Hi, next season's big item is a tracked robotic pool cleaner for owners of in-ground pools. People are tired of vacuuming by hand. It should scrub the floor and walls, pick up leaves and sand, and keep what it picks up. We'll have it made under contract, 60,000 a year, and I need the factory cost at or below $180 without the supply box.

The supply box exists already: 30 V DC, 150 W in use, trips at 8 A, and it carries the stop key. The cleaner has to work 15 m away from it, in pools up to 3 m deep, sealed to IP68, in chlorinated water and strong sun. I'd like at least 0.15 m/s travel and 14 m³/h of water through it, and it should hold back sand down to 0.15 mm. Keep it within 480 mm long, 450 mm wide and 350 mm high, and no more than 9 kg dry without the cable, so it fits a shed shelf and one person can handle it.

Think about the owner at the pool's edge. They pull it out with one hand while it's still full of water, so design the lifting point for 150 N and let the water out fast. They should see when it needs emptying, and empty up to 1 kg of wet debris without turning the machine over. Whatever does the scrubbing will wear, and they should be able to renew it without tools. How it's built and who makes the pieces is up to you.

---

**What the pool and the owner ask**

Three cases size the machine: driving and scrubbing on 150 W, holding on a wall, and hanging from one hand at 150 N. At 3 m the water adds 0.3 bar, which every seal round the motors must hold. The 8 A trip also caps what the motors may draw together.

**Basket beside pump, not above it**

Water enters a floor slot 225 x 57 mm, rises through a duct, passes a check flap, drops into a basket and leaves by a nozzle in the lid. The pump stands behind the basket. Stacking them loses on height: the pump with its housing needs about 180 mm, the basket another 180 and the ground clearance 20, so 380 against 350. Side by side, the nozzle's lip is the highest point at 318 mm.

A basket that empties from below would mean turning the machine over. This one lifts out through a lid that opens 100°, just past upright. The lid is clear polycarbonate, so the owner sees the debris.

**Brushes tucked under the wheels**

A brush roller beyond each end of the tracks would make the machine about 600 mm long: 286 of wheelbase, 70 of track radius at each end, and two 87 mm brushes. So each brush axis lies 28 mm outward of the wheel axle and 28 mm below it, between the tracks. Length falls to 428 mm, and the floor bends the blades by 1.2 mm.

**Two motors for tracks and brushes**

A separate motor for each brush roller would add 48 W to a full supply, two wet shaft seals and about 0.7 kg. Cost settles it: one gearmotor a side does both jobs. A 17-tooth pinion drives a 76-tooth ring gear inside the rear wheel; the track takes the motion to the front wheel; and a 24-tooth pinion in each wheel turns a brush half.

- Speed: 110 rpm x 17/76 = 24.6 rpm; at the track's 65.9 mm line that is 0.17 m/s. The brushes turn at 78 rpm.
- Torque: 1.2 N m x 76/17, less a tenth for friction, is 4.8 N m, or 73 N a track. Both give 146 N, against 88 N for the machine and 1 kg of debris with no buoyancy at all. Brush drag of up to 0.5 N m a half takes 4 x 0.5 x (76/24) / 0.0659 = 96 N of that at worst, so climbing counts on buoyancy.
- Teeth: 1.2 N m at the drive pinion's 12.75 mm radius is 94 N. On 10.1 mm of face, module 1.5 and a form factor of 0.30, that is 21 MPa. At peak torque, in a jam, it nearly doubles. Both must be set against wet acetal's fatigue strength.

An HDPE bush outside each drive shaft's seal carries the pinion's journal, so the tooth load stays off the seal's lips.

**Tracks without an adjuster**

Each TPU track is moulded 2.5% short and wound on. Its band is 47 x 2.6 mm; at about 25 MPa stiffness it pulls 75 N a run, so 150 N on a wheel. The hollow stub axle, 20 mm outside and 15 inside, takes this 29.5 mm beyond its foot: 4,400 N mm over 540 mm³ is 8 MPa in glass-filled polypropylene. The wheel bush runs 14.5 mm past the track's middle, so the wheel isn't loaded on an overhang. Screws near each axle tie the frame to the chassis.

**Holding on a wall**

At an estimated 15.6 m³/h, with the pump held to 89 W, the 52 mm nozzle throws water at 2.0 m/s, a thrust of 8.8 N. The nozzle leans 26° to the rear, so 7.9 N presses the tracks on and 3.9 N pushes forward. With friction of 0.5, that holds about 8 N of underwater weight, nose up. Two foam floats of about 0.17 litre, high in the body, lift about 1.6 N each beyond their own weight and help to keep it upright.

**One dry box**

Three separately sealed motors would need three housings and three cable entries. One glass-filled polypropylene box holds both gearmotors, the pump motor and the board. A 3 mm cord squeezed to 2.3 seals the cover, which outside pressure pushes shut. Twin-lip seals rated for 1 bar close the shafts, one on each drive and two on the pump.

At its rating the pump motor takes 96 W and gives 73 W, so up to 23 W must leave the box. A turned aluminium neck on its pilot stands in the stream and carries that heat out. The gearmotors add 2 x (24 - 14) = 20 W, which has mainly the plastic walls to pass; the box's temperature is still to be calculated. At 60,000 a year a turned piece costs more than a moulded one, but plastic wouldn't conduct.

**Lifting and draining**

The handle arches over a hollow at the front. Four 3.9 mm screws tie it to the front shell, and four more tie that shell to the chassis, a mean of 37.5 N each. The hand pulls ahead of them all, so the foremost take more; how much isn't worked out yet. Hung by its nose, the machine has its rear lowest, so the drain is there: five windows of 26 x 36 mm behind a grille. Pump suction holds their rubber flap shut.

The lid's latch hooks 2.8 mm under a bar of the front shell. The bar is estimated to draw away by 0.9 mm when the machine hangs, so the hook stays engaged.

**Materials and tools at 60,000 a year**

Nearly everything is injection moulded, with drafted walls mostly near 2.5 mm. Shells, handle and grille are ASA for the sun, the chassis ABS, gears and wheels acetal. To save tools, one side frame serves both sides, and all four wheels and brush halves are alike. Flaps and skirts are cut from EPDM sheet; the motor brackets and pump plate are stamped. Each brush is a soft bladed sleeve buttoned round a hard core, and peels off by hand. The basket's frame is moulded over 100 micron polyester mesh.

**Cable and control**

The floating cable has two 1.5 mm² supply cores and a data core. Over 19 m its loop is 0.44 ohm. It is clamped behind a moulded bend relief and plugs into the box. Current shunts detect a jam and an inertial sensor gives heading, so there are no encoders.

**Assembly and service**

The motor box is closed first and gets its impeller and flow guide. It goes into the chassis, the brushes and side frames follow, and only then is it screwed down, because the frames locate the drive bushes. Cable, floats and basket come next. Then a bead of soft neutral silicone is laid along the edges of the chassis's deck and bulkhead, where the shells stand off by only 0.15 mm, and the joined shells and lid go down on it. Last come the wheels, tracks and covers. The price is that the running gear must come off to reach the shells' screws, and that the bead must be laid anew after such a repair.

**Check against the brief**

- Size: met, 428 x 402 x 318 mm over brushes, hubcaps and nozzle.
- Mass: met by estimate, about 8 kg dry without cable.
- Speed: met, 0.17 m/s at rated motor speed.
- Flow: to be tested. With the pump held to 89 W, the estimated 16 m³/h becomes 16 x ∛(89/96) = 15.6. With open joints about an eighth of it may leak in past the floor slot, through them and the weep holes, and only 13.7 would come by the slot, so the silicone bead closes the joints between shells and chassis. What still leaks must stay below 15.6 - 14 = 1.6 m³/h.
- 150 W: missed when the tracks work above their rating. With all three motors at their ratings they would take 144 W, and cable loss would make it about 156 W before the electronics. So the pump is trimmed: the controller holds it to 150 - 48 for the tracks - 11 for the cable - an estimated 2 for the electronics = 89 W. That leaves nothing spare, and with both tracks at their current limit the draw is 6.9 A x 30 V = 207 W. The controller must cut the pump further as the tracks draw more: at that limit to 150 - 96 - 11 - 2 = 41 W, which leaves about 16 x ∛(41/96) = 12 m³/h, below the 14 asked for, and less thrust to hold a wall.
- 8 A: met by calculation, about 7 A with both tracks at their current limit and the pump at its 89 W, and 7.2 A as the pump starts with the tracks still.
- 15 m reach: met. The cable is 19 m long and floats; with 3 m hanging down to the floor and about 0.4 m inside the machine, it reaches 19 - 3 - 0.4 = 15.6 m. A 15 m cable would reach only 11.6 m.
- IP68 at 3 m: to be tested; the shaft seals will wear.
- Sand of 0.15 mm: to be tested. The mesh holds it, but water that leaks in past the floor slot isn't filtered, and the basket's joints may let some by.
- Wall climbing: to be tested, once the underwater weight with debris is known; above 8 N it needs larger floats. In reverse, the jet's push works against it.
- 150 N lift: to be tested, for the shell's flexing and the latch.
- Fast draining: to be tested.
- 1 kg of debris, seen and emptied from above: met for the view and the emptying. Below its inlet the basket holds about 2 litres; whether 1 kg of wet leaves packs into that is to be tried.
- Brushes renewed without tools: the sleeves unbutton, but whether fingers manage it in place is to be tested.
- Chlorine and sun: to be tested.
- $180: not costed; pieces and assembly must be priced before tools are ordered. Shared gearmotors, shared tools and one sealed box serve it.

The stub axles may toe in by an estimated 1.4° under the tracks' steady pull; that needs a long test.

design.py (build123d, millimetres) builds the pieces and their assembly, and ends with product, the parts list, where each made piece names the folder of its shop programs. Its other words: bodies: what moves as one, the first standing still; joins: how the copies of a body hold; joints: a tree, each at 0 in the pose drawn; after: joints that move first; holds_by: the pair that keeps a setting, or hand, or load; stops: copies that meet at the end of a range; couples: gears, screws, belts and cables; springs: their two ends; cables: drawn only; order: each copy with the way it comes from, and how far; show: about six seconds of the product at work; comes_out: pulls right out; bends: pressed aside as the other moves; limbs: a latch, tab or flap that bends as part of its piece; carries: the load of its use; yearly: how many are made in a year; spec: the ratings, loads, sizes and flows of such a product; drives: what moves each axis; tools: tool points with their payload. Part 1 of 3:

FILE: design.py
"""Tracked robotic pool cleaner. x runs across, y to the rear, z up; the latch end is the front."""
import math
from bisect import bisect
from functools import cache

from build123d import *


WALL = 2.5
COVE, RIB_COVE = 1.2, 0.6  # inside radii between walls and at the roots of ribs
DRAFT, SHUT_OFF = 1, 3.2  # on walls, and where the halves of a mould shut on each other
FAR = 600
UP, DOWN = (0, 0, 1), (0, 0, -1)
SIDES = (1, -1)  # left, right
BOTTOM = (Align.CENTER, Align.CENTER, Align.MIN)

# Thread-forming screws: diameter, length, pilot, clearance hole, boss
BIG_D, BIG_L, BIG_PILOT, BIG_HOLE, BIG_BOSS = 3.9, 16, 3.1, 4.3, 8.4
SMALL_D, SMALL_L, SMALL_PILOT, SMALL_HOLE, SMALL_BOSS = 2.9, 9.5, 2.3, 3.3, 6.4

# Running gear. Depths are measured outward from the side frame's inner face.
WHEELBASE, AXLE_Z, FRAME_X = 286, 70, 133
TRACK_TEETH, WHEEL_TEETH, TRACK_RIBS = 100, 42, 50
TRACK_PITCH = 2 * WHEELBASE / (TRACK_TEETH - WHEEL_TEETH)
TRACK_LINE_R = WHEEL_TEETH * TRACK_PITCH / (2 * math.pi)
TRACK_FROM, TRACK_TO, TRACK_IN_R, TRACK_OUT_R, TRACK_TOOTH_R = 16, 63, 64.6, 67.2, 61.4
TRACK_STRETCH = 0.025  # moulded so much short and stretched on, each run pulls with about 75 N
DRUM_FROM, DRUM_TO, DRUM_R, DRUM_ROOT_R, DRUM_BORE_R = 16.5, 55, 64.5, 61.5, 59
WEB_FROM, HUB_FROM, HUB_TO, HUB_D = 17, 12.5, 54, 30  # the web stays clear of the pinions when the track's pull tilts the wheel
AXLE_D, AXLE_FOOT, AXLE_TO, BUSH_D, PLAY = 20, 10, 54.5, 25, 0.3  # axle and bush reach well past the track's middle, so the wheel runs square on them
PLATE, GUARD_R, GUARD_TO = 3, 64.5, 14
GUARD_IN_R = 62.3
FRAME_SCREWS = [(y, z) for y in (-52, 52) for z in (-32, 40)]
FRAME_CUP = 14
TOE_SCREWS, TOE_BOSS, TOE_PAD = [(s * 116, -39) for s in SIDES], 7, 1.3  # one under each axle
ROOF_SCREWS, ROOF_PAD = [(s * 167, 32) for s in SIDES], 0.6  # one over and beyond each axle holds it square against the track's pull
AXLE_SCREWS = TOE_SCREWS + ROOF_SCREWS
COVER_FACE, COVER_HALF, COVER_HIGH, COVER_ARCH = 66, 107, 59, 67
COVER_CLIPS, CLIP_W, COVER_TONGUE = (-28, 28), 14, 70
DIMPLE_PITCH, DIMPLE_ROW = 32.4, 17.4
DIMPLES = [(5, 6.5), (4, 10), (5, 12), (4, 10), (5, 6.5)]  # count and diameter, row by row
HUBCAP_RIBS, HUBCAP_FACE, HUBCAP_BARBS = 24, 68, 6

# Wet gears
MODULE, PRESSURE_ANGLE, BACKLASH = 1.5, 20, 0.3
RING_TEETH, DRIVE_TEETH, BRUSH_TEETH = 76, 17, 24
GEAR_FROM, GEAR_TO = 3.6, 14.6
DRIVE_Y = WHEELBASE / 2 - MODULE * (RING_TEETH - DRIVE_TEETH) / 2
DRIVE_JOURNAL, JOURNAL_FROM, BRUSH_BUSH_D, BRUSH_COLLAR, BRUSH_HEX = 18, -4.4, 21, 3, 13
DRIVE_PIN_X, PIN_D, PIN_L = 134.2, 3, 14
NOTCH_HALF, TAB_HALF, TAB_TOP, TAB_EDGE = 15.8, 19, 78.2, 0.8  # the chassis's notch for a drive shaft, and the frame's tab that shuts it

# Brushes
BRUSH_DROP = 45  # degrees below the line of the axles
BRUSH_OFFSET = MODULE * (RING_TEETH - BRUSH_TEETH) / 2
BRUSH_Y = WHEELBASE / 2 + BRUSH_OFFSET * math.cos(math.radians(BRUSH_DROP))
BRUSH_Z = AXLE_Z - BRUSH_OFFSET * math.sin(math.radians(BRUSH_DROP))
BRUSH_R, SLEEVE_R, CORE_R, CORE_BORE_R = 43.6, 22, 19.5, 17.2  # the floor bends the blades by 1.2, and one row always bears
BRUSH_FROM, BRUSH_TO = 2.5, 127.5
BRUSH_L = BRUSH_TO - BRUSH_FROM
BLADE_ROWS, BLADE_PITCH, BLADE_L, BLADE_WAVE = 16, 53, 32, 14
BRUSH_PEGS, PEG_TURN = (-53, 0, 53), 180 / BLADE_ROWS  # between two rows of blades
BUTTONS, BUTTON_SPREAD, BUTTON_D = (-45, -15, 15, 45), 15, 4  # a row each side of the sleeve's slit
SOCKET_DEEP = 12
GATE_ROOM, GATE_R = 0.6, 4.2  # depth of the flats and pockets that take a gate's stub; its circle on the brush pinion
SUPPORT_SCREWS = (-10, 10)
VENT_W, VENT_FROM, VENT_TO = 4.4, -21, 28  # the slot in a centre support through which the cores flood and drain

# The plane of the lid slopes down to the front; v runs along it and w stands on it.
LID_TILT, LID_Z = 9, 231.5
LID = Plane(Location((0, 0, LID_Z), (LID_TILT, 0, 0)))
WAIST_Y = -20
AFT, FORE, ABEAM = 90, -90, 0  # bearings at which a skin's outline closes; each piece takes one where it has no wall
# Rows: height, tilt, half width, front, rear, fullness in front, fullness behind
SHELL_ROWS = [
    (84, 0, 191.5, -200, 195, 7.5, 5.6),
    (120, 0, 190.5, -198.5, 194, 6.8, 5.2),
    (150, 1, 189, -196.5, 192.5, 5.6, 4.6),
    (177, 3, 185.5, -195, 188, 4.5, 4.2),
    (203, 5.5, 172, -193.5, 178, 3.4, 3.9),
    (LID_Z, LID_TILT, 160.5, -192, 161, 2.45, 3.5),
]
RING_ROWS = [
    (0, 0, 161, -198.5, 163.5, 2.4, 3.5),
    (9, 0, 159.5, -197.5, 162, 2.37, 3.3),
    (18, 0, 156, -195, 156.5, 2.33, 2.95),
    (27, 0, 149.5, -191.5, 145, 2.28, 2.6),
    (35, 0, 141, -187.5, 131, 2.2, 2.3),
    (42, 0, 132.5, -183, 115, 2.15, 2.1),
]
FRONT_HEM = [(0, 90), (112, 90), (176, 148), (FAR / 2, 148)]
REAR_HEM = [(0, 100), (112, 100), (165, 148), (FAR / 2, 148)]
SEAM = Plane((0, -94, 149), x_dir=(1, 0, 0), z_dir=(0, math.cos(math.radians(16)), math.sin(math.radians(16))))
SCOOP_X, SCOOP_Y, SCOOP_Z, SCOOP_R, SCOOP_BLEND = 53, -199, 133, 62, 12
WELL_X, WELL_FRONT, WELL_REAR, CATCH_Y = 118, -115.4, 134, -128.8
BADGE, BADGE_BACK = [(59, 131), (54, 120.5), (38, 114), (0, 111.5)], -183
RING_FROM, RING_WALL, GAP = 6, 2.2, 0.3
SHELL_GAP = 0.15  # where mouldings meet round the suction room
SEAM_LAP, TONGUE_Z, SEAM_TIES = 5, 153, [(s * 136, -102, 199) for s in SIDES]  # a tongue and two screws join the shells
CATCH_Z, CATCH_TO, HOOK_X, HOOK_ROOM = 214.4, -124.6, 13, -117.6  # the bar that the latch hooks under, and the slot behind it
RING_TOP = Plane(Location((0, 0, 38), (1, 0, 0)))
RING_SPLIT = Plane((0, -115, RING_FROM), x_dir=(1, 0, 0), z_dir=(0, 1, 0.02))  # between the handle and the lid's rim
LID_EDGE, LID_INSET, LID_WALL, LID_LAND = 1.3, 2.6, 2.5, 31
LID_FOOT = 3.4  # width of the lid's edge, which laps over the rear shell's deck
LID_FRONT = Plane((0, -165, 0), z_dir=(0, 1, -0.15))  # all before it is the handle's place
LID_BACK = 138.5  # the rib that shuts the suction room off from the hinges
WINDOW_X, WINDOW_V, WINDOW_AT = 135, 149, -34
DOME_TOP, DOME_R, DOME_LONG = 58, 349, 383
FINGER_R, FINGER_V = 210, -128.5
NOZZLE_V, NOZZLE_BASE_R, NOZZLE_R, NOZZLE_TILT, COLLAR_W = 87.5, 38, 28.5, 35, 22
MOUTH_V, MOUTH_W, NOZZLE_BLEND = 100, 59, 8
AIR_HOLES = (-60, -50)
HINGE_X, HINGE_V, HINGE_W, LID_OPEN = 76, 160, 7.7, 100
KNUCKLE_R, LUG_T, CHEEK_T, HINGE_PIN_L = 3.6, 5, 3, 30
LUG_WINDOW, DISH_W = 6, -2.4
HINGE_PITCH = LUG_T + CHEEK_T + 2 * GAP
LUGS = [s * HINGE_X + k * HINGE_PITCH / 2 for s in SIDES for k in SIDES]
CHEEKS = [s * HINGE_X + k * HINGE_PITCH for s in SIDES for k in (-1, 0, 1)]
BLISTER_V, BLISTER_W, BLISTER_X, BLISTER_R, BLISTER_WALL = 149, 3.5, 28, 18, 1.5
RIM_SCREWS = [(s * x, v, w) for s in SIDES for x, v, w in ((141, -35, 18), (102, 120, 12))]
RIM_RUN = 1  # of the slots that take the rim's bosses and screws
HANDLE_SCREWS = [(s * x, v) for s in SIDES for x, v in ((124, -124), (113, -140))]
HANDLE_PINS = [(s * 118.5, -132) for s in SIDES]
LATCH_X, LATCH_V, LATCH_W, LATCH_PIN, LATCH_SWING = 33.5, -123, 42.6, 4, 5
LATCH_FLOOR, LATCH_TOP, LATCH_SPRING_V, LATCH_BACK = 31, 44.8, -108, -95
SPRING_FROM, SPRING_TO, SPRING_PEG = 35.6, 50.6, 4  # between the latch's tail and the cap
LATCH_SCREWS = [(-21, -103), (21, -103)]
SPRING_D, SPRING_WIRE, SPRING_FREE, SPRING_COILS = 8, 0.7, 19, 6
GRILLE = [(0, 243), (97, 240), (103, 215), (96, 192), (72, 172), (0, 163)]
GRILLE_SLOTS = [(226.5, 96, 11), (211, 92, 5.2), (204.2, 89, 5.2), (197.4, 84, 5.2), (190.6, 77, 5.2), (183.8, 66, 5.2)]  # height, half length, width
GRILLE_BARS, GRILLE_BAR_PITCH, GRILLE_SEAT, GRILLE_PROUD, GRILLE_DEEP = 7, 20, 1.2, 0.9, 6
TRAY_Y, FLAP, FLAP_SEAT, FLAP_COLLAR = 150, 1.5, 1.2, 5  # collars limit the flaps' squeeze
FLAP_SCREWS = [(s * 50, TRAY_Y, 235) for s in SIDES]
TRAY_SCREWS = [(s * 40, 172, 175) for s in SIDES]

# Chassis
FLOOR_Z, ROOF_Z, LIP_Z, DECK_Z, PLAN_Z = 20, 97, 110, 149, 154
HULL_DRAFT, HULL_DRAFT_Z, DUCT_TOP = 0.55, 170, 180
DUCT_ROWS = [(FLOOR_Z, 115, -113, -51), (DUCT_TOP, 98.15, -110.7, -52.55)]  # height, half width, front, rear
CHECK_SCREWS, CHECK_Y, CHECK_BAR = (-70, 0, 70), -104.5, 2.2
CHECK_T, CHECK_SEAT, CHECK_RIBS = 2, 1.6, (-46, 0, 46)  # the ribs carry the shut flap
SKIRTS, SKIRT_L, SKIRT_H, SKIRT_T = (-115.6, -46), 230, 15, 2  # before and behind the inlet
SKIRT_TABS, TAB_W, TAB_BARB = (-96, -48, 0, 48, 96), 12, 1.5
FRONT_TOWERS = [(s * x, y, z) for s in SIDES for x, y, z in ((169, -112, 168), (152, -159, 162))]  # a driver passes the stub axles
REAR_TOWERS = [(s * x, y, z) for s in SIDES for x, y, z in ((170, -68, 176), (170, 68, 186))]  # a driver reaches them between the wheels
TOWERS = FRONT_TOWERS + REAR_TOWERS
TOWER_RUN = 1.2  # of the slots that take the shells' bosses and screws
DECK_FRONT, BULKHEAD_Y, SLOT_X, SLOT_W = -168, -149.2, -93.4, 11.4
WEEP_HOLES = [(s * x, y) for s in SIDES for x, y in ((40, 112), (122, -80))]
FLOAT_X, FLOAT_Y, FLOAT_L, FLOAT_PEGS, FLOAT_PEG_D = 148, 0, 90, (-28, 28), 4

# Cable entry
CABLE_D, TAIL_DROP = 9, 22  # the thick foamed sheath floats the cores
CABLE_BEND = 3 * CABLE_D
BEND_FROM = CABLE_BEND - TAIL_DROP
RELIEF_AT, RELIEF_TOP, RELIEF_D, RELIEF_TURN = (-130, -190, 136), 49, 19, -45
RELIEF_SLOTS = (3, 19, 32)
TAIL_D, TAIL_END, CLAMP_AT, CLAMP_SPAN, CLAMP_BITE = 13, 43, 36, 24, 0.8
RELIEF_FOOT = Plane((0, -176, 141), z_dir=(0, -math.cos(math.radians(40)), math.sin(math.radians(40))))  # the thick wall behind it ties the shell's hem, and runs out on this slant
RELIEF = Location(RELIEF_AT, (0, 0, RELIEF_TURN))

# Basket
BASKET_Z, BASKET_RIM_W, BASKET_WALL, BASKET_NOTCH_R = 60, 17.5, 2.2, 52
FLANGE_W, FLANGE_OUT, RIM_OUT, RIM_T = 10.5, 8.5, 4.5, 2  # outward from the line of the lid's rib
RIB_W, LIP_W = 19.8, 21.4  # the rib ends below the tip of the seal's lip, and bends it down
BASKET_X, BASKET_LEAN = 95, 4.5
BASKET_FRONT, BASKET_FRONT_LEAN = -44, 4
BASKET_HEEL, BASKET_REAR, BASKET_KNEE = -2, 96, 225
INLET_X, INLET_Z = 101.4, (200, 231)
HOOD_FRONT, HOOD_BACK, HOOD_FOOT, HOOD_R, HOOD_WALL, GRIP_X, GRIP_Z, GRIP_FRONT = -113, -54.3, 168, 44, 2, 86, 240, -100
HOOD_SCREWS, HOOD_LUG = [(s * 60, -69, INLET_Z[1]) for s in SIDES], 2.4
MESH, MESH_LAP = 0.5, 3

# Motor block
PUMP_Y = 83
BOX_WALL, BOX_X, BOX_Y, BOX_HALF_Y, BOX_Z, BOX_RIM = 3, 117.5, 85, 34, 26, 100
CORD_D, CORD_SEAT, CORD_GROOVE = 3, 2.3, 4
BOX_COVER_Z, BLOCK_SEAT = BOX_RIM + CORD_SEAT, BOX_RIM - BOX_WALL - 3
BOX_SCREWS = [(x, BOX_Y + s * 47) for s in SIDES for x in (-116, -58, 0, 58, 116)]
BLOCK_SCREWS = [(x, BOX_Y + s * 47) for s in SIDES for x in (-88, 88)]
SHAFT_D, SHAFT_END_D, SHAFT_FLAT, FLAT_L, END_TAP = 8, 6, 5.3, 14.5, 6.8
SEAL_D, SEAL_W, SEAL_X, BOSS_X = 22, 7, 120.3, 131.9
GEARMOTOR_X, GEARMOTOR_D, GEARMOTOR_L, GEARMOTOR_PCD, GEARMOTOR_PILOT, GEARMOTOR_SHAFT = 112, 36, 74, 28, 18, 31
BRACKET_T, BRACKET_FOOT, BRACKET_LEG, BRACKET_HIGH, BRACKET_FRONT, BRACKET_REAR = 1.5, 46, 20, 19, 54, 116.5
BRACKET_SCREWS = [(100, 61), (100, 73)]
PUMP_Z, PUMP_D, PUMP_L, PUMP_PCD, PUMP_PLATE_T, PUMP_EAR, PUMP_SHAFT = 146, 57, 88, 42, 2, 38, 52
PUMP_PILOT, NECK_D, NECK_L, NECK_FLOOR = 20, 30, 32, 17.5
NECK_CORD, GROOVE_D, GROOVE_W, GROOVE_AT = 2, 26.8, 2.7, 10.5
TOWER_X, TOWER_R, TOWER_TOP = 19, 32, 162
IMPELLER_Z, IMPELLER_D, IMPELLER_BLADES, IMPELLER_PITCH, IMPELLER_SWEEP = 184, 70, 3, 42, 96
GUIDE_Z, GUIDE_R, GUIDE_EAR, GUIDE_VANES, GUARD_BARS = 181, 36.2, 47, 11, 24
SOCKET_AT, SOCKET_D, PLUG_TURN, PLUG_HIGH, PLUG_ARM = (-90, 98), 16, -125, 24, 30
SOCKET_FLAT, SOCKET_RING, SOCKET_CORD, SOCKET_SEAT = 15, 17, 2, 1.5
BOARD_L, BOARD_W, BOARD_T, BOARD_Z = 150, 56, 1.6, 37
BOARD_HOLES = [(x, y) for x in (-70, 70) for y in (-23, 23)]
BAG_L, BAG_W, BAG_T = 44, 26, 8


def sin(a):
    return math.sin(math.radians(a))


def cos(a):
    return math.cos(math.radians(a))


def tan(a):
    return math.tan(math.radians(a))


def block(x0, x1, y0, y1, z0, z1):
    return Solid.make_box(abs(x1 - x0), abs(y1 - y0), abs(z1 - z0), Plane((min(x0, x1), min(y0, y1), min(z0, z1))))


def above(plane, height=0):
    """All that lies beyond a plane."""
    return plane.location * block(-FAR, FAR, -FAR, FAR, height, FAR)


def below(plane, height=0):
    return plane.location * block(-FAR, FAR, -FAR, FAR, -FAR, height)


def peg(at, d, h, way=UP, draft=DRAFT):
    """A round boss or hole, d across where it starts, that narrows by its draft."""
    plane = Plane(at, z_dir=way)
    return Solid.make_cone(d / 2, d / 2 - h * tan(draft), h, plane) if draft else Solid.make_cylinder(d / 2, h, plane)


def pilot(at, d, h, way=UP):
    """The cored hole for a thread-forming screw."""
    return peg(at, d + 0.1, h, way, 0.65)


def ruled(*outlines):
    """A drafted solid through outlines, each a wire or the corners of a polygon."""
    return Solid.make_loft([o if isinstance(o, Wire) else Wire.make_polygon(o) for o in outlines], ruled=True)


def rib(x0, x1, y0, y1, z0, z1, draft=DRAFT):
    """A drafted rib with its root at z0."""
    d = abs(z1 - z0) * tan(draft)
    return ruled([(x0, y0, z0), (x1, y0, z0), (x1, y1, z0), (x0, y1, z0)], [(x0 + d, y0 + d, z1), (x1 - d, y0 + d, z1), (x1 - d, y1 - d, z1), (x0 + d, y1 - d, z1)])


def rounded(x0, x1, y0, y1, r, z):
    """The outline of a rectangle with round corners."""
    with BuildSketch(Plane(((x0 + x1) / 2, (y0 + y1) / 2, z))) as outline:
        RectangleRounded(x1 - x0, y1 - y0, r)
    return outline.sketch.face().outer_wire()


def radial_slot(at, holes, run, *rings):
    """One of a pattern of holes, drawn out by run toward the pattern's middle, so that two mouldings stay centred however they shrink.
    rings: its width at each height above at."""
    way = Vector(*at[:2]) - sum((Vector(*hole[:2]) for hole in holes), Vector()) / len(holes)

    def outline(d, z):
        with BuildSketch(Plane(at, x_dir=way, z_dir=UP).offset(z)) as line:
            SlotCenterToCenter(run, d)
        return line.sketch.face().outer_wire()
    return ruled(*(outline(*ring) for ring in rings))


def corners_of(part, where, inside=True, sharper=25):
    """The sharp inside edges of a part, or its outside ones, whose middle lies where the test says."""
    first, found = {}, []
    for face in part.faces():
        for edge in face.edges():
            other = first.setdefault(edge, face)
            if other is not face and where(at := edge @ 0.5):
                a, b = face.normal_at(at), other.normal_at(at)
                if a.get_angle(b) > sharper and (a.cross(b).dot(edge % 0.5) < 0) == inside:
                    found.append(edge)
    return found


def level(*heights):
    return lambda at: any(abs(at.Z - z) < 0.05 for z in heights)


def turned(profile):
    """A ring or disc about z from the corners (r, z) of its section."""
    return Solid.revolve(Face(Wire.make_polygon([(r, 0, z) for r, z in profile])), 360, Axis.Z)


def pattern(shape, count, start=0):
    return [Rot(0, 0, start + 360 * k / count) * shape for k in range(count)]


def row_at(rows, s):
    """The sizes at height s, on a smooth curve through the rows."""
    def slope(k):
        a, b = rows[max(k - 1, 0)], rows[min(k + 1, len(rows) - 1)]
        return [(v - u) / (b[0] - a[0]) for u, v in zip(a, b)]
    if not rows[0][0] < s < rows[-1][0]:
        k = 0 if s <= rows[0][0] else len(rows) - 1
        return [u + p * (s - rows[k][0]) for u, p in zip(rows[k], slope(k))]
    k = bisect([r[0] for r in rows], s) - 1
    h = rows[k + 1][0] - rows[k][0]
    t = (s - rows[k][0]) / h
    return [(1 + 2 * t) * (1 - t) ** 2 * a + t * (1 - t) ** 2 * h * p + t * t * (3 - 2 * t) * b + t * t * (t - 1) * h * q
            for a, b, p, q in zip(rows[k], rows[k + 1], slope(k), slope(k + 1))]


def skin_point(rows, s, angle):
    z, tilt, half, front, rear, n_front, n_rear = row_at(rows, s)
    c, e = cos(angle), sin(angle)
    n, reach = (n_front, WAIST_Y - front) if e < 0 else (n_rear, rear - WAIST_Y)
    k = (abs(c) ** n + abs(e) ** n) ** (-1 / n)
    y = WAIST_Y + reach * e * k
    return Vector(half * c * k, y, z + tan(tilt) * y)


def skin_section(rows, s, inset, start, count=40):
    """The flat outline at height s of the surface that lies inset under the skin."""
    z, tilt = row_at(rows, s)[:2]
    points = []
    for k in range(count):
        angle, t = start + 360 * k / count, s
        for _ in range(6 if inset else 1):
            across = skin_point(rows, t, angle + 0.5) - skin_point(rows, t, angle - 0.5)
            rising = skin_point(rows, t + 1.5, angle) - skin_point(rows, t - 1.5, angle)
            p = skin_point(rows, t, angle) - across.cross(rising).normalized() * inset
            t -= p.Z - z - tan(tilt) * p.Y
        points.append(Vector(p.X, p.Y, z + tan(tilt) * p.Y))
    return Wire([Edge.make_spline(points, periodic=True, parameters=list(range(count + 1)))])


@cache
def shell_skin(inset=0, start=AFT):
    return Solid.make_loft([skin_section(SHELL_ROWS, s, inset, start) for s in range(82, 245, 18)])


@cache
def ring_skin(inset, low, high=42, start=AFT):
    steps = math.ceil((high - low) / 7)
    return Solid.make_loft([skin_section(RING_ROWS, low + (high - low) * k / steps, inset, start) for k in range(steps + 1)])


def gear_outline(teeth, z, grow=0.0, tip=1.0, root=1.25, thin=BACKLASH / 2):
    """Involute teeth, the first on +x; grow moves every flank outward, for draft."""
    pitch = MODULE * teeth / 2
    base, top, foot = pitch * cos(PRESSURE_ANGLE), pitch + tip * MODULE + grow, pitch - root * MODULE + grow

    def involute(r):
        a = math.acos(min(base / r, 1))
        return math.tan(a) - a

    def flank(r, k, side):
        half = (math.pi * MODULE / 2 - thin + 2 * grow / cos(PRESSURE_ANGLE)) / (2 * pitch) + involute(pitch) - involute(r)
        a = 2 * math.pi * k / teeth + side * half
        return Vector(r * math.cos(a), r * math.sin(a), z)
    radii, edges = (foot, pitch, top), []
    for k in range(teeth):
        edges += [Edge.make_three_point_arc(*(flank(r, k, -1) for r in radii)), Edge.make_line(flank(top, k, -1), flank(top, k, 1)),
                  Edge.make_three_point_arc(*(flank(r, k, 1) for r in radii[::-1])), Edge.make_line(flank(foot, k, 1), flank(foot, k + 1, -1))]
    return Wire(edges)


def flatted(z, play):
    """The outline of the bore that takes the flatted end of the pump's shaft."""
    r, x = SHAFT_END_D / 2 + play, SHAFT_FLAT - SHAFT_END_D / 2 + play
    ends = [(x, s * math.sqrt(r * r - x * x), z) for s in SIDES]
    return Wire([Edge.make_three_point_arc(ends[0], (-r, 0, z), ends[1]), Edge.make_line(*ends[::-1])])


def o_ring(bore, cord):
    with BuildPart() as ring:
        Torus((bore + cord) / 2, cord / 2)
    return ring.part


# ---------------------------------------------------------------- shells

def under_hem(hem, lift=0.0):
    """All below a shell's lower edge, which rises over the tracks."""
    with BuildPart() as under:
        with BuildSketch(Plane.XZ) as outline:
            Polygon(*[(x, z + lift) for x, z in hem[1:]], (FAR / 2, 0), (-FAR / 2, 0), *[(-x, z + lift) for x, z in hem[:0:-1]], align=None)
            fillet([v for v in outline.vertices() if abs(v.X) < FAR / 2 - 1], 28)
        extrude(amount=FAR / 2, both=True)
    return under.part


def scoop(grow):
    """The hollow for the hand, under the carrying handle."""
    def outline(r, z):
        return rounded(-SCOOP_X - r, SCOOP_X + r, SCOOP_Y - r - 60, SCOOP_Y + r, r, z)
    with BuildPart() as hollow:
        add(ruled(outline(SCOOP_R + grow, SCOOP_Z - grow), outline(SCOOP_R + grow + 5, SCOOP_Z + 110)))
        fillet(hollow.edges().group_by(Axis.Z)[0], SCOOP_R - 4 + grow)
    return hollow.part


def relief_groove(grow, start):
    x, y, _ = RELIEF_AT
    r = RELIEF_D / 2 + 1 + grow
    return ruled(rounded(x - r, x + r, y - 50, y + r, r - 0.5, start), rounded(x - r - 1.5, x + r + 1.5, y - 51.5, y + r + 1.5, r + 1, 215))


def well():
    """The opening through which the basket is lifted."""
    return ruled(*(rounded(-WELL_X, WELL_X, WELL_FRONT, WELL_REAR, 16, z) for z in (200, 290)))


def front_body(inset):
    with BuildPart() as body:
        add(shell_skin(inset))
        add(scoop(inset), mode=Mode.SUBTRACT)
        skin = body.faces().sort_by(SortBy.AREA)[-1]
        fillet([e for e in skin.edges() if e.center().Y < -140 and 100 < e.center().Z < 215], SCOOP_BLEND - inset)
        groove = relief_groove(1.4 * inset, 110) & above(RELIEF_FOOT) if inset else relief_groove(0, 70)
        add([above(LID, RING_FROM - inset), groove], mode=Mode.SUBTRACT)
    return body.part


def latch_notch(grow=0.0):
    """The pocket behind the latch's tongue, open to the front; with grow, its walls."""
    def outline(y, less):
        half, foot = LATCH_X + 1.4 + grow - less, 196 - grow + less
        with BuildSketch(Plane.XZ.offset(-y)) as section:
            Polygon((-half, foot), (half, foot), (half + 0.8, 240), (-half - 0.8, 240), align=None)
            fillet(section.vertices().group_by(Axis.Y)[0], 10 + grow)
        return section.sketch.face().outer_wire()
    return ruled(outline(-150, -0.3), outline(CATCH_TO + grow, 0.15))


def catch_bar():
    """What the pocket leaves of the deck: the latch hooks under it."""
    return block(-50, 50, CATCH_Y, CATCH_TO + 1, CATCH_Z, 245)


def hook_slot(grow=0.0):
    """The blind slot in the deck into which the latch's hook goes."""
    return rib(-HOOK_X - 1.2 - grow, HOOK_X + 1.2 + grow, CATCH_TO - 0.35 - grow, HOOK_ROOM + 0.1 + grow, 224, 207 - grow, 0.6)


def seam_tongue():
    """Laps behind the rear shell's edge, between the two decks."""
    lap = shell_skin(WALL + SHELL_GAP) & below(SEAM, SEAM_LAP) & below(LID, -5)
    root = shell_skin(WALL - 0.6) & below(SEAM, -GAP / 2) & below(LID, RING_FROM - 1)
    return [(part & above(SEAM, -2.5) & above(Plane.XY, TONGUE_Z)) - shell_skin(WALL + 1.6) for part in (root, lap)]


def tie_room(at):
    x, y, z = at
    return rib(x - 5.4, x + 5.4, y - 9.6, y + 20, 225, z, 0.7)


def tie_bracket(at):
    """Hangs from the front shell's edge between two gussets, and reaches under a boss of the rear shell."""
    x, y, z = at
    between = [(-11.8, -WALL - 1), (-12.1, 9), (-14.6, 19), (-35, 19), (-35, -WALL - 1)]
    with BuildPart() as bracket:
        with BuildSketch(Plane.YZ.offset(x)):
            Polygon((y - 14, z - WALL), (y + 5.5, z - WALL), (y + 5.3, z + 1), (y - 9.3, z + 10), (y - 11.6, z + 18), (y - 30, z + 18), align=None)
        extrude(amount=8, both=True)
        add(rib(x - 7.7, x + 7.7, y - 35, y + 20, z + 20, z - WALL, 0.7) & shell_skin(WALL / 2), mode=Mode.INTERSECT)
        add([tie_room(at), peg(at, BIG_HOLE, WALL, DOWN, 0)], mode=Mode.SUBTRACT)
        add(ruled(*([(x + s * (5.3 - dz * tan(DRAFT)), y + dy, z + dz) for dy, dz in between] for s in SIDES)), mode=Mode.SUBTRACT)
    return bracket.part


def badge_outline(inset):
    """The badge field, which laps over the edge of the scoop."""
    side = [(x * (1 - inset / 59), -215, z + inset * (131 - z) / 19.5) for x, z in BADGE]
    points = side + [(-x, y, z) for x, y, z in side[-2::-1]]
    top = Wire.make_polygon([points[-1], (points[-1][0], -215, 145), (points[0][0], -215, 145), points[0]], close=False)
    return Solid.extrude(Face(Wire([Edge.make_spline(points), *top.edges()])), (0, BADGE_BACK + 215 - inset, 0))


def shell_boss(x, y, z):
    """A boss from the chassis up to the shell; the shell's room cuts it to length."""
    return peg((x, y, z), BIG_BOSS - 0.6, 60, draft=-0.65)


def deck_hole(x, v, d):
    return peg(LID.from_local_coords((x, v, RING_FROM - 1.2)) - Vector(0, 0, 3), d, 6, draft=0)


def make_front_shell():
    with BuildPart() as room:
        add(front_body(WALL))
        fillet(corners_of(room, lambda at: level(RING_FROM - WALL)(LID.to_local_coords(at)), inside=False), COVE)
        add([*(shell_boss(*at) for at in FRONT_TOWERS), latch_notch(2), hook_slot(2)], mode=Mode.SUBTRACT)
    with BuildPart() as shell:
        add(front_body(0))
        add([above(SEAM, -GAP / 2), under_hem(FRONT_HEM)], mode=Mode.SUBTRACT)
        add(room.part, mode=Mode.SUBTRACT)
        add([well(), latch_notch() - catch_bar(), hook_slot()], mode=Mode.SUBTRACT)
        add([*seam_tongue(), *(tie_bracket(at) for at in SEAM_TIES)])
        add([*(pilot(at, BIG_PILOT, 14.5) for at in FRONT_TOWERS), *(deck_hole(*at, BIG_HOLE + 0.5) for at in HANDLE_SCREWS),
             *(deck_hole(*at, 4.5) for at in HANDLE_PINS)], mode=Mode.SUBTRACT)
        add([LID.location * peg((x, v, RING_FROM - WALL + 0.1), 7.6, 3, DOWN, -11) for x, v in HANDLE_SCREWS], mode=Mode.SUBTRACT)  # flat seats for the screws' heads
        add((badge_outline(0) - badge_outline(0.8)) - front_body(0.25), mode=Mode.SUBTRACT)  # outline of the badge field
    return shell.part


def grille_outline(grow, y):
    """The outline of the drain grille, seen from behind."""
    (_, top), (x1, z1), (x2, z2), (x3, z3), (x4, z4), (_, low) = GRILLE
    corner = Vector(x1 + grow, y, z1 + grow)
    side = [corner, Vector(x2 + grow, y, z2), Vector(x3 + 0.9 * grow, y, z3 - 0.45 * grow), Vector(x4 + 0.45 * grow, y, z4 - 0.9 * grow)]
    other = [Vector(-p.X, y, p.Z) for p in side[::-1]]
    return Wire([Edge.make_spline([*side, Vector(0, y, low - grow), *other], parameters=[0, 26, 50, 82, 155, 228, 260, 284, 310]),
                 Edge.make_three_point_arc(other[-1], (0, y, top + grow), corner)])


def grille_prism(grow, y0=TRAY_Y - 10, y1=210, draft=0.0):
    return ruled(grille_outline(grow, y0), grille_outline(grow + (y1 - y0) * tan(draft), y1))


def blister_line(x, inset, w, forward=0.0):
    return Wire([Edge.make_ellipse(BLISTER_X - inset, BLISTER_R - inset, Plane((x, BLISTER_V - forward, w), x_dir=(1, 0, 0), z_dir=UP))])


@cache
def rear_skin(inset):
    """The skin, with the swellings into which the lid's hinges turn."""
    with BuildPart() as skin:
        add(shell_skin(inset, FORE) & block(-FAR, FAR, -130, FAR, 0, FAR))
        add([LID.location * ruled(blister_line(s * HINGE_X, inset - 3, -48, 3), blister_line(s * HINGE_X, inset - 1, 2)) for s in SIDES])
    return skin.part


def hinge_stop():
    """The plane of the lid's edge when it stands open."""
    return Plane(Location((0, HINGE_V, HINGE_W), (-LID_OPEN, 0, 0))).offset(LID_EDGE - HINGE_W)


def hinge_mouth(x, grow=0.0):
    """The dish into which the lid's edge dips as it opens; with grow, its floor and front wall."""
    inset = WALL - 0.8 - (0.9 if grow else 0)
    return LID.location * (ruled(blister_line(x, inset + 0.4, DISH_W - grow), blister_line(x, inset, 0.1)) & above(hinge_stop(), -grow))


def lug_window(x):
    """Under each lug, so that the mould reaches it."""
    return LID.location * (ruled(*([(x + a * LUG_WINDOW / 2, v + k * tan(LID_TILT) * w, w) for a, v, k in ((-1, 140, 1), (1, 140, 1), (1, 164.6, 1), (-1, 164.6, 1))]
                                   for w in (-8, 0.1))) & above(hinge_stop()))


def rear_body(inset):
    """The deck rises to just under the lid's edge, and stays low where that edge swings."""
    return rear_skin(inset) - [above(LID, LID_EDGE - SHELL_GAP - inset), LID.location * block(-FAR, FAR, LID_BACK + 2 - inset, FAR, -inset, FAR)]


def stop_point(w):
    """On the plane of the open lid's edge."""
    return (HINGE_V + (LID_EDGE - HINGE_W - cos(LID_OPEN) * (w - HINGE_W)) / sin(LID_OPEN), w)


def hinge_lug(x):
    """Reaches over the mouth from the front; the open lid's edge stops against its foot."""
    with BuildPart() as lug:
        with BuildSketch(Plane.YZ.offset(x)):
            with Locations((HINGE_V, HINGE_W)):
                Circle(KNUCKLE_R)
            Polygon((HINGE_V - 18.5, -1), stop_point(-1), stop_point(5), (HINGE_V, HINGE_W - 3.4), (HINGE_V - 1, HINGE_W + 3.4),
                    (HINGE_V - 9, 13), (HINGE_V - 15, 10), align=None)
        extrude(amount=LUG_T / 2, both=True)
        add(rib(x - LUG_T / 2, x + LUG_T / 2, 130, 180, -1, 15, 0.6), mode=Mode.INTERSECT)
        add(peg((x - LUG_T, HINGE_V, HINGE_W), PIN_D + 0.15, 2 * LUG_T, (1, 0, 0), 0), mode=Mode.SUBTRACT)
    return LID.location * lug.part


def stop_ridge(x):
    """Widens the stop to the whole hinge. A push of 17 N on the open lid tips the robot before the lugs give."""
    def outline(w, front, half):
        return [(x + s * half, v, w) for s, v in ((-1, front), (1, front), (1, stop_point(w)[0]), (-1, stop_point(w)[0]))]
    return LID.location * ruled(outline(-1, HINGE_V - 13.5, 12), outline(3.7, HINGE_V - 10, 11.8))


def hinge_ribs():
    """They tie the deck to the rear wall, and with the drain tray's top they shut the windows under the lugs off from the suction room."""
    with BuildPart() as ribs:
        add([rib(x - 1.3, x + 1.3, WELL_REAR - 2, 200, 262, 238, 0.7) for x in CHEEKS])
        add([rib(s * HINGE_X - HINGE_PITCH, s * HINGE_X + HINGE_PITCH, TRAY_Y - WALL, TRAY_Y, 262, 238, 0.7) for s in SIDES])
        add(grille_prism(1 + SHELL_GAP - 20 * tan(DRAFT), TRAY_Y - WALL - 20, draft=DRAFT), mode=Mode.SUBTRACT)
    return ribs.part


def make_rear_shell():
    with BuildPart() as room:
        add(rear_body(WALL))
        fillet(corners_of(room, lambda at: at.Z > LID_Z - 10 and (abs(at.X) > 130 or abs(at.X) < 5 and at.Y > TRAY_Y), inside=False), COVE)
        add([*(shell_boss(*at) for at in REAR_TOWERS + SEAM_TIES), hinge_ribs(), *(hinge_mouth(s * HINGE_X, 2) for s in SIDES)], mode=Mode.SUBTRACT)
    with BuildPart() as shell:
        add(rear_body(0))
        add([below(SEAM, GAP / 2), under_hem(REAR_HEM)], mode=Mode.SUBTRACT)
        add(room.part, mode=Mode.SUBTRACT)
        add([well(), *(hinge_mouth(s * HINGE_X) for s in SIDES), *(pilot(at, BIG_PILOT, 15) for at in REAR_TOWERS + SEAM_TIES)], mode=Mode.SUBTRACT)
        add([lug_window(x) for x in LUGS], mode=Mode.SUBTRACT)
        add([*(hinge_lug(x) for x in LUGS), *(stop_ridge(s * HINGE_X) for s in SIDES)])
        add(grille_prism(GAP) - rear_skin(GRILLE_SEAT), mode=Mode.SUBTRACT)  # rebate for the grille
        add(grille_prism(-3), mode=Mode.SUBTRACT)
    return shell.part


def louvre(z, half, width, grow=0.0):
    """A slot of the grille, or with grow the collar round it; both narrow toward the inside. The top one is lens-shaped."""
    def outline(y, less):
        high, end = width / 2 + grow - less, min(width / 2, 2.6) + grow - less
        x = half + grow - less - end

        def long_side(s):
            ends = (-s * x, y, z + s * end), (s * x, y, z + s * end)
            return Edge.make_three_point_arc(ends[0], (0, y, z + s * high), ends[1]) if high > end + 0.1 else Edge.make_line(*ends)
        return Wire([edge for s in SIDES for edge in (long_side(s),
                                                      Edge.make_three_point_arc((s * x, y, z + s * end), (s * (x + end), y, z), (s * x, y, z - s * end)))])
    return ruled(outline(150, 0.55), outline(200, 0))


def make_grille():
    with BuildPart() as bars:  # upright, sunk behind the slats
        add([Rot(90, 0, 0) * rib(x - 1.1, x + 1.1, 170, 240, -150, -196, 0.55) for k in range(GRILLE_BARS)
             for x in [(k - (GRILLE_BARS - 1) / 2) * GRILLE_BAR_PITCH]])
        add(shell_skin(1.8, FORE), mode=Mode.INTERSECT)
    with BuildPart() as back:  # deep slats, and four bosses of which the upper two pinch the drain flap
        add([louvre(*slot, 1.3) for slot in GRILLE_SLOTS])
        add(shell_skin(GRILLE_DEEP, FORE), mode=Mode.SUBTRACT)
        add([peg((x, y + FLAP_SEAT, z), SMALL_BOSS + 0.6, 45, (0, 1, 0), -0.65) for x, y, z in FLAP_SCREWS])
        add([peg(at, SMALL_BOSS - 0.6, 45, (0, 1, 0), -0.65) for at in TRAY_SCREWS])
        add(rear_skin(0.3), mode=Mode.INTERSECT)
    with BuildPart() as grille:
        add(grille_prism(0) & rear_skin(-GRILLE_PROUD))
        add(rear_skin(GRILLE_SEAT), mode=Mode.SUBTRACT)
        add(back.part)
        add([louvre(*slot) - bars.part for slot in GRILLE_SLOTS], mode=Mode.SUBTRACT)
        add([*(pilot(at, SMALL_PILOT, 19, (0, 1, 0)) for at in FLAP_SCREWS), *(pilot(at, SMALL_PILOT, 15, (0, 1, 0)) for at in TRAY_SCREWS)], mode=Mode.SUBTRACT)
    return grille.part


def tray_post(at, inset):
    return peg((at[0], at[1] - inset, at[2]), 11.6 - 2 * inset, at[1] - inset - TRAY_Y + 1.2 + 2 * bool(inset), (0, -1, 0), -0.6)


def make_drain_tray():
    with BuildPart() as tray:
        add(grille_prism(1, TRAY_Y - WALL, draft=DRAFT) & rear_skin(WALL))
        add(grille_prism(-1.2, TRAY_Y, 215, DRAFT), mode=Mode.SUBTRACT)
        add([tray_post(at, 0) for at in TRAY_SCREWS])
        add([tray_post(at, WALL) for at in TRAY_SCREWS], mode=Mode.SUBTRACT)
        with BuildSketch(Plane.XZ.offset(-TRAY_Y)):
            with Locations((0, 206)), GridLocations(30, 0, 5, 1):
                RectangleRounded(26, 36, 3)
        extrude(amount=WALL, mode=Mode.SUBTRACT)
        add([peg(at, FLAP_COLLAR, FLAP_SEAT, (0, 1, 0), 0) for at in FLAP_SCREWS])
        add([peg((x, y + 2, z), SMALL_HOLE, 5, (0, -1, 0), 0) for x, y, z in FLAP_SCREWS + TRAY_SCREWS], mode=Mode.SUBTRACT)
    return tray.part


def make_drain_flap():
    with BuildPart() as flap:
        with BuildSketch():
            with Locations((0, 212)):
                RectangleRounded(156, 56, 8)
            with Locations(*[(x, z) for x, _, z in FLAP_SCREWS]):
                Circle(FLAP_COLLAR / 2 + 0.1, mode=Mode.SUBTRACT)
        extrude(amount=FLAP)
    return flap.part


# ---------------------------------------------------------------- handle and lid, in the lid's plane

def window(grow, draft=0.0):
    def outline(w):
        more = grow + (w - LID_LAND) * tan(draft)
        return Wire([Edge.make_ellipse(WINDOW_V + more, WINDOW_X + more, Plane((0, WINDOW_AT, w), x_dir=(0, 1, 0), z_dir=UP))])
    return ruled(outline(-5), outline(70))


def handle_body(inset, foot=RING_FROM):
    with BuildPart() as body:
        add(ring_skin(inset, foot))
        add([above(RING_TOP, -inset), above(RING_SPLIT, -GAP - inset), window(inset, 1.5)], mode=Mode.SUBTRACT)
    return body.part

def make_handle():
    with BuildPart() as room:
        add(handle_body(WALL, 4))
        add(above(Plane.XY, 31), mode=Mode.SUBTRACT)
        fillet(corners_of(room, lambda at: level(31)(at) and abs(at.X) < 60, inside=False), 0.8)
        add([peg((x, v, -2), BIG_BOSS - 0.6, 40, draft=-0.65) for x, v in HANDLE_SCREWS], mode=Mode.SUBTRACT)
    with BuildPart() as handle:
        add(handle_body(0))
        add(room.part, mode=Mode.SUBTRACT)
        add([peg((x, v, RING_FROM - 2.2), 3.6, 28, draft=-0.6) & ring_skin(WALL / 2, 2) for x, v in HANDLE_PINS])  # locate it in the shell
        add([pilot((x, v, RING_FROM), BIG_PILOT, 18.5) for x, v in HANDLE_SCREWS], mode=Mode.SUBTRACT)
    return handle.part


def blister(x, inset):
    with BuildPart() as swelling:
        with BuildSketch():
            Ellipse(BLISTER_X - inset, BLISTER_R - inset)
            split(bisect_by=Plane.XZ, keep=Keep.BOTTOM)
        revolve(axis=Axis.X)
    return Location((x, BLISTER_V, BLISTER_W), (90, 0, 0)) * swelling.part


def rim_body(inset, foot=RING_FROM):
    with BuildPart() as body:
        add(ring_skin(inset, foot, start=FORE))
        add([blister(s * HINGE_X, min(inset, BLISTER_WALL)) & above(Plane.XY, foot) for s in SIDES])
        add([above(RING_TOP, -inset), window(inset, 1.5), peg((0, NOZZLE_V, -5), 2 * (NOZZLE_BASE_R + inset), 60, draft=-DRAFT)], mode=Mode.SUBTRACT)
    return body.part


def under_lip():
    """The rim's lip round the window ends just over the lid."""
    with BuildPart() as space:
        with BuildSketch():
            with Locations((0, WINDOW_AT)):
                Ellipse(WINDOW_X + 2.5, WINDOW_V + 2.5)
            with Locations((0, NOZZLE_V)):
                Circle(NOZZLE_BASE_R + 3.2)
        extrude(amount=LID_LAND + 0.4)
    return space.part


def pin_way(s):
    """The notch through which a hinge pin is pushed home; its top edge springs aside, and then keeps the pin in."""
    return rib(*sorted((s * (HINGE_X + 10), s * (HINGE_X + 35))), HINGE_V - 1.9, HINGE_V + 1.9, 0, HINGE_W + PIN_D / 2 - 0.6)


def make_lid_rim():
    with BuildPart() as room:
        add(rim_body(RING_WALL, 4))
        add(under_lip())
        add([peg(at, SMALL_BOSS, 25, draft=-DRAFT) for at in RIM_SCREWS], mode=Mode.SUBTRACT)
    with BuildPart() as rim:
        add(rim_body(0))
        add(room.part, mode=Mode.SUBTRACT)
        add([below(RING_SPLIT, 0.7), *(pilot(at, SMALL_PILOT, 6 + 0.4 * at[2]) for at in RIM_SCREWS), *(pin_way(s) for s in SIDES)], mode=Mode.SUBTRACT)
    return rim.part


@cache
def dome(inset, low):
    """The clear crown of the lid, a slice of a long spheroid."""
    with BuildPart() as crown:
        with BuildSketch(Plane.XY):
            Ellipse(DOME_R - inset, DOME_LONG - inset)
            with Locations((DOME_R - 20, 0)):
                Rectangle(60, FAR, mode=Mode.INTERSECT)
        revolve(axis=Axis.Y, revolution_arc=70)
    return (Location((0, WINDOW_AT, DOME_TOP - DOME_R), (0, -125, 0)) * crown.part) & above(Plane.XY, low)


def lid_body(inset, foot=LID_EDGE):
    """The edge band with a swelling at each hinge, the slope under the rim, and the crown."""
    thin, land, ahead = 0.8 * inset, LID_LAND - inset, below(LID_FRONT)
    with BuildPart() as body:
        add(ring_skin(LID_FOOT * inset / LID_WALL, foot, RING_FROM - thin, FORE) - ahead)
        add([ruled(blister_line(s * HINGE_X, thin, foot), blister_line(s * HINGE_X, thin + 0.3, RING_FROM - thin)) for s in SIDES])
        add(ring_skin(LID_INSET + inset, RING_FROM - thin, land, FORE) - ahead)
        add((dome(inset, land - 0.3) if inset else nozzle_crown() & above(Plane.XY, land - 0.3)) - ahead)
    return body.part


def nozzle(inset):
    base = Plane(Location((0, NOZZLE_V, 35), (-15, 0, 0)))
    mouth = Plane(Location((0, MOUTH_V, MOUTH_W), (-NOZZLE_TILT, 0, 0)))
    rings = [Wire.make_circle(NOZZLE_BASE_R - inset, base), Wire.make_circle(NOZZLE_R - inset, mouth)]
    return ruled(*([Wire.make_circle(NOZZLE_BASE_R - inset + 0.3, Plane((0, NOZZLE_V, 15)))] if inset else []), *rings)


def rim_line(grow, w, up=0.0):
    """The line on which the lid's rib meets the basket; it bends round the pump. up lifts it plumb."""
    front, rear, half = -54 - grow, 97 + grow, 107 + grow
    with BuildSketch(Plane.XY.offset(w)) as line:
        with Locations((0, (front + rear) / 2)):
            RectangleRounded(2 * half, rear - front, 4 + grow)
        with Locations((0, NOZZLE_V - 0.5)):
            Circle(BASKET_NOTCH_R + 1 - grow, mode=Mode.SUBTRACT)
    return Pos(0, up * tan(LID_TILT), up) * line.sketch.face().outer_wire()


def nozzle_crown():
    """The crown with the nozzle, which blends into it."""
    with BuildPart() as crown:
        add([dome(0, 20), nozzle(0)])
        fillet(crown.edges().sort_by(SortBy.LENGTH)[-2], NOZZLE_BLEND)
    return crown.part


def latch_well(grow, draft=DRAFT):
    wider = grow + (62 - LATCH_FLOOR) * (tan(draft) - tan(DRAFT))
    with BuildPart() as pocket:
        add(rib(-LATCH_X - 1.2 - wider, LATCH_X + 1.2 + wider, -180, LATCH_BACK + wider, 62, LATCH_FLOOR - grow, draft))
        fillet([e for e in pocket.edges() if e.center().Y > -170 and LATCH_FLOOR - 1 < e.center().Z < 60], COVE + grow)
    return pocket.part


def finger_room():
    """Behind the handle."""
    return peg((0, FINGER_V - FINGER_R, 0), 2 * FINGER_R - 0.6, 65, draft=-0.6) + rib(-LATCH_X - 0.6, LATCH_X + 0.6, -160, FINGER_V + 0.6, 40, 20)


def lid_walls():
    """They shut the suction room: one behind the fingers, on which the lid rests, and one in front of the hinges."""
    centre = (0, FINGER_V - FINGER_R, RING_FROM)
    front = peg(centre, 2 * FINGER_R + 9.2, 55, draft=-0.6) - peg(centre, 2 * FINGER_R + 6.4, 55, draft=0.6)
    bay = hook_way(2, LATCH_V - 2.4, LATCH_FLOOR - 1, 0)  # round the latch's hook
    return [front, bay, rib(-150, 150, LID_BACK - 1, LID_BACK + 1, LID_LAND + 1, LID_EDGE, 0.6)]


def hook_way(grow=0.0, front=-140, top=LATCH_FLOOR + 1, lean=SHUT_OFF):
    """The slot in which the latch's hook swings; with grow, its walls. Its sides lean, since the mould shuts off along them."""
    def outline(w):
        rise = w - RING_FROM
        half, ahead, back = HOOK_X + 1.1 + grow + rise * tan(SHUT_OFF), front - rise * tan(lean), LATCH_V + 4.7 + grow + rise * tan(0.6)
        return [(-half, ahead, w), (half, ahead, w), (half, back, w), (-half, back, w)]
    return ruled(outline(RING_FROM if grow else 0), outline(top))


def latch_bearings():
    """Open above; the cap closes them."""
    r = LATCH_PIN / 2 + 0.2
    with BuildPart() as seats:
        with BuildSketch(Plane.YZ):
            with Locations((LATCH_V, LATCH_W)):
                Circle(r)
            Polygon((LATCH_V - r, LATCH_W), (LATCH_V + r, LATCH_W), (LATCH_V + r + 0.3, 60), (LATCH_V - r - 0.3, 60), align=None)
        extrude(amount=LATCH_X + 5, both=True)
    return seats.part


def rim_cup(at, grow):
    """The pocket that takes a boss of the rim."""
    d = SMALL_BOSS + 0.6 + 2 * grow
    return radial_slot(at, RIM_SCREWS, RIM_RUN, (d, -grow), (d + 50 * tan(DRAFT), 25 - grow))


def cheek(x):
    """One of the three in which a hinge pin runs free; the shell's lugs stand between them."""
    with BuildPart() as part:
        with BuildSketch(Plane.YZ.offset(x)):
            with Locations((HINGE_V, HINGE_W)):
                Circle(KNUCKLE_R)
            Polygon((HINGE_V - 8.2, RING_FROM - 1), (HINGE_V + KNUCKLE_R + 2.5, RING_FROM - 1),
                    (HINGE_V + KNUCKLE_R, HINGE_W), (HINGE_V, HINGE_W + 3.4), (HINGE_V - 13.5, 13), align=None)
        extrude(amount=CHEEK_T / 2, both=True)
        add(rib(x - CHEEK_T / 2, x + CHEEK_T / 2, 130, 180, RING_FROM - 1, 16, 0.6), mode=Mode.INTERSECT)
        add(blister(math.copysign(HINGE_X, x), BLISTER_WALL + 0.15), mode=Mode.INTERSECT)
        add(peg((x - CHEEK_T, HINGE_V, HINGE_W), PIN_D + 0.15, 2 * CHEEK_T, (1, 0, 0), 0), mode=Mode.SUBTRACT)
    return part.part


def cheek_heel(x):
    """A rib under a cheek. It ties the cheek to the lid's edge, on which the open lid stops."""
    return ruled(*([(x + s * half, v, w) for s, v in ((-1, front), (1, front), (1, BLISTER_V + BLISTER_R), (-1, BLISTER_V + BLISTER_R))]
                   for w, front, half in ((RING_FROM - 1, HINGE_V - 7.5, CHEEK_T / 2 - 0.1), (0, HINGE_V - 2, CHEEK_T / 2 - 0.2))))


def lug_slot(x):
    return rib(x - LUG_T / 2 - 0.55, x + LUG_T / 2 + 0.55, HINGE_V - 19.6, HINGE_V + KNUCKLE_R + 0.7, 25, 0, 0.6)


def make_lid():
    with BuildPart() as seal_rib:  # presses on the lip of the basket's seal
        add(ruled(rim_line(0.7, RIB_W), rim_line(1.1, 62)))
        add(ruled(rim_line(-0.7, RIB_W), rim_line(-1.1, 62)), mode=Mode.SUBTRACT)
    front, bay, back = lid_walls()
    land = LID_LAND - LID_WALL
    with BuildPart() as room:
        add(lid_body(LID_WALL, 0))
        fillet(corners_of(room, level(RING_FROM - 0.8 * LID_WALL), inside=False), 0.8)
        add([seal_rib.part, back, peg((0, NOZZLE_V, COLLAR_W), 2 * NOZZLE_BASE_R - 0.4, 35, draft=-0.6)], mode=Mode.SUBTRACT)
        fillet(corners_of(room, lambda at: at.Z > land + 3 and LATCH_BACK < at.Y < 40 or at.Z > COLLAR_W and at.Y > LID_BACK - 2, inside=False, sharper=55), RIB_COVE)
        fillet(corners_of(room, lambda at: at.Z > land - 1 and math.hypot(at.X, at.Y - NOZZLE_V) < NOZZLE_BASE_R + 1, inside=False, sharper=55), COVE)
        add(latch_well(LID_WALL), mode=Mode.SUBTRACT)
        fillet(corners_of(room, lambda at: at.Z > LID_LAND + 3 and abs(at.X) < LATCH_X + 5 and -160 < at.Y < LATCH_BACK + 4, inside=False, sharper=55), COVE)
        add([front, bay, *(rim_cup(at, 2) for at in RIM_SCREWS), *(cheek_heel(x) for x in CHEEKS)], mode=Mode.SUBTRACT)
    with BuildPart() as lid:
        add(lid_body(0))
        fillet(corners_of(lid, level(RING_FROM)), RIB_COVE)
        add(room.part, mode=Mode.SUBTRACT)
        add([nozzle(LID_WALL), latch_well(0), *(rim_cup(at, 0) for at in RIM_SCREWS), *(lug_slot(x) for x in LUGS), hook_way(),
             *(peg((0, v, 54), 3, 6, draft=0) for v in AIR_HOLES),
             rib(HINGE_X - 4, HINGE_X + 4, BLISTER_V + BLISTER_R - 3, FAR, RING_FROM + 0.1, RING_FROM - GATE_ROOM)], mode=Mode.SUBTRACT)  # takes the rim's gate
        add([cheek(x) for x in CHEEKS])
        add([finger_room(), latch_bearings(), *(peg((x, v, LATCH_FLOOR), SMALL_HOLE, 3, DOWN, 0) for x, v in LATCH_SCREWS),
             *(radial_slot(at, RIM_SCREWS, RIM_RUN, (SMALL_HOLE, -3), (SMALL_HOLE, 1)) for at in RIM_SCREWS)], mode=Mode.SUBTRACT)
        add(below(RING_SPLIT, 0.7) - window(-0.6), mode=Mode.SUBTRACT)  # the handle's place
    return lid.part


def make_latch_cap():
    with BuildPart() as posts:
        add([peg((x, v, LATCH_FLOOR), SMALL_BOSS - 0.4, 30, draft=-0.65) for x, v in LATCH_SCREWS])
        stop = SPRING_FROM + SPRING_PEG + (LATCH_SPRING_V + 2 - LATCH_V) * tan(LATCH_SWING)
        add([peg((0, LATCH_SPRING_V, SPRING_TO), SPRING_D + 1, 5, draft=-DRAFT), peg((0, LATCH_SPRING_V, stop), 5, 15, draft=-DRAFT)])  # spring's seat, latch's stop
        for s, (x, v) in zip(SIDES, LATCH_SCREWS[::-1]):  # keepers hold the latch in its bearings; ribs lead their load to the posts
            add(block(s * (LATCH_X + 1.4), s * (LATCH_X + 3.6), LATCH_V - 1.9, LATCH_V + 1.9, LATCH_W + LATCH_PIN / 2 + 0.2, 60))
            add(rib(*sorted((s * (LATCH_X - 9), s * (LATCH_X + 1.6))), LATCH_V - 1.9, LATCH_V + 1.9, 60, LATCH_TOP + 0.6, 0.6))
            add(rib(*sorted((s * (LATCH_X - 4.4), s * (LATCH_X - 0.2))), LATCH_V, LATCH_V + 4.6, 60, LATCH_TOP + 0.6, 0.6))
            run = Vector(s * (LATCH_X - 1.5), LATCH_V + 3) - Vector(x, v)
            add(Plane((x, v, 0), x_dir=run).location * rib(-7, run.length + 0.5, -1.1, 1.1, 60, LATCH_FLOOR, 0.6))
        add(dome(-1, 28), mode=Mode.INTERSECT)
    with BuildPart() as cap:
        with BuildSketch(Plane.XY.offset(40)) as outline:
            Polygon((-38.5, -126), (38.5, -126), (41, LATCH_BACK + 4), (-41, LATCH_BACK + 4), align=None)
            fillet(outline.vertices().group_by(Axis.Y)[-1], 9)
        extrude(amount=25)
        add(dome(-2.2, 38), mode=Mode.INTERSECT)
        add(dome(0, 36), mode=Mode.SUBTRACT)
        add(posts.part)
        add([pilot((x, v, LATCH_FLOOR), SMALL_PILOT, 20) for x, v in LATCH_SCREWS], mode=Mode.SUBTRACT)
    return cap.part


def make_latch():
    """Pressed on its button or its face, it swings its hook back from under the shell's bar. The hook hangs under the pivot, so a pull on the lid doesn't jam it."""
    low, high = LATCH_W - 1.6, LATCH_TOP

    def tongue(x, e):
        """From the pivot forward over the button and down the face; e thins it toward the sides."""
        return [(x, v, w) for v, w in (
            (LATCH_V + 1.5 - e, high - e), (-127.3 - e, high - e), (-127.3 - e, 52 - e), (-141.5 + e, 52 - e), (-141.5 + e, 42.6 + e), (-137.2 + e, 42.6 + e),
            (-137.2 + e, -12 + e), (-135.4 - e, -12 + e), (-134 - e, 44.3 + e), (-130.3 + e, 45.2 + e), (-130.3 + e, low + e), (LATCH_V + 1.5 - e, low + e))]

    def hook(x, e):
        """Its barb has a lead-in below, and a long flat above that stays under the bar when the shell flexes on its handle."""
        return [(x, v, w) for v, w in (
            (-124.9 + e, LATCH_W), (-124.9 + e, 2.4 - e), (-128.8 + e, 2.4 - e), (-128.8 + e, 1.7), (-124.7, -2.2 + e), (-123.8 - e, -2.2 + e),
            (-122.3 - e, 6), (-121.7 - e, LATCH_W))]

    def tail(x, e):
        """It carries the spring, and its heel rests on the lid."""
        end, foot = LATCH_SPRING_V + 5, SPRING_FROM - 3
        return [(x, v, w) for v, w in (
            (LATCH_V, foot + e), (end - 3 + e, foot + e), (end - 3 + e, LATCH_FLOOR + e), (end - e, LATCH_FLOOR + e), (end - e, SPRING_FROM - e), (LATCH_V, SPRING_FROM - e))]
    with BuildPart() as latch:
        add(ruled(tongue(-LATCH_X, 0.35), tongue(0, 0), tongue(LATCH_X, 0.35)))
        add(above(Plane.XY, 43) - dome(-2, 40), mode=Mode.SUBTRACT)  # the button is flush with the cap
        with BuildSketch(Plane.XZ.offset(125)):  # the tongue's round corners
            with Locations((0, 38)):
                RectangleRounded(2 * LATCH_X + 0.02, 100.02, 9)
        extrude(amount=20, both=True, mode=Mode.INTERSECT)
        add([Location((s * LATCH_X, -137.6, 40), (0, 0, s * 55)) * block(-10, 10, -10, 0, 0, 15) for s in SIDES], mode=Mode.SUBTRACT)  # the button's cut corners
        add([peg((0, LATCH_V, LATCH_W), LATCH_PIN + 0.6, LATCH_X + 4.6, (s, 0, 0), 0.65) for s in SIDES])
        add([ruled(hook(-HOOK_X, 0.13), hook(0, 0), hook(HOOK_X, 0.13)), ruled(tail(-6, 0.06), tail(0, 0), tail(6, 0.06))])
        add(peg((0, LATCH_SPRING_V, SPRING_FROM - 0.5), 4, SPRING_PEG + 0.5, draft=0))  # centres the spring
    return latch.part


def make_latch_spring():
    with BuildPart() as spring:
        with BuildSketch():
            Circle(SPRING_D / 2)
            Circle(SPRING_D / 2 - SPRING_WIRE, mode=Mode.SUBTRACT)
        extrude(amount=SPRING_TO - SPRING_FROM)
    return spring.part


# ---------------------------------------------------------------- running gear; z points outward from the side frame

AXLES = (-WHEELBASE / 2, WHEELBASE / 2)
BRUSH_SEATS = [(s * BRUSH_Y, BRUSH_Z - AXLE_Z) for s in SIDES]
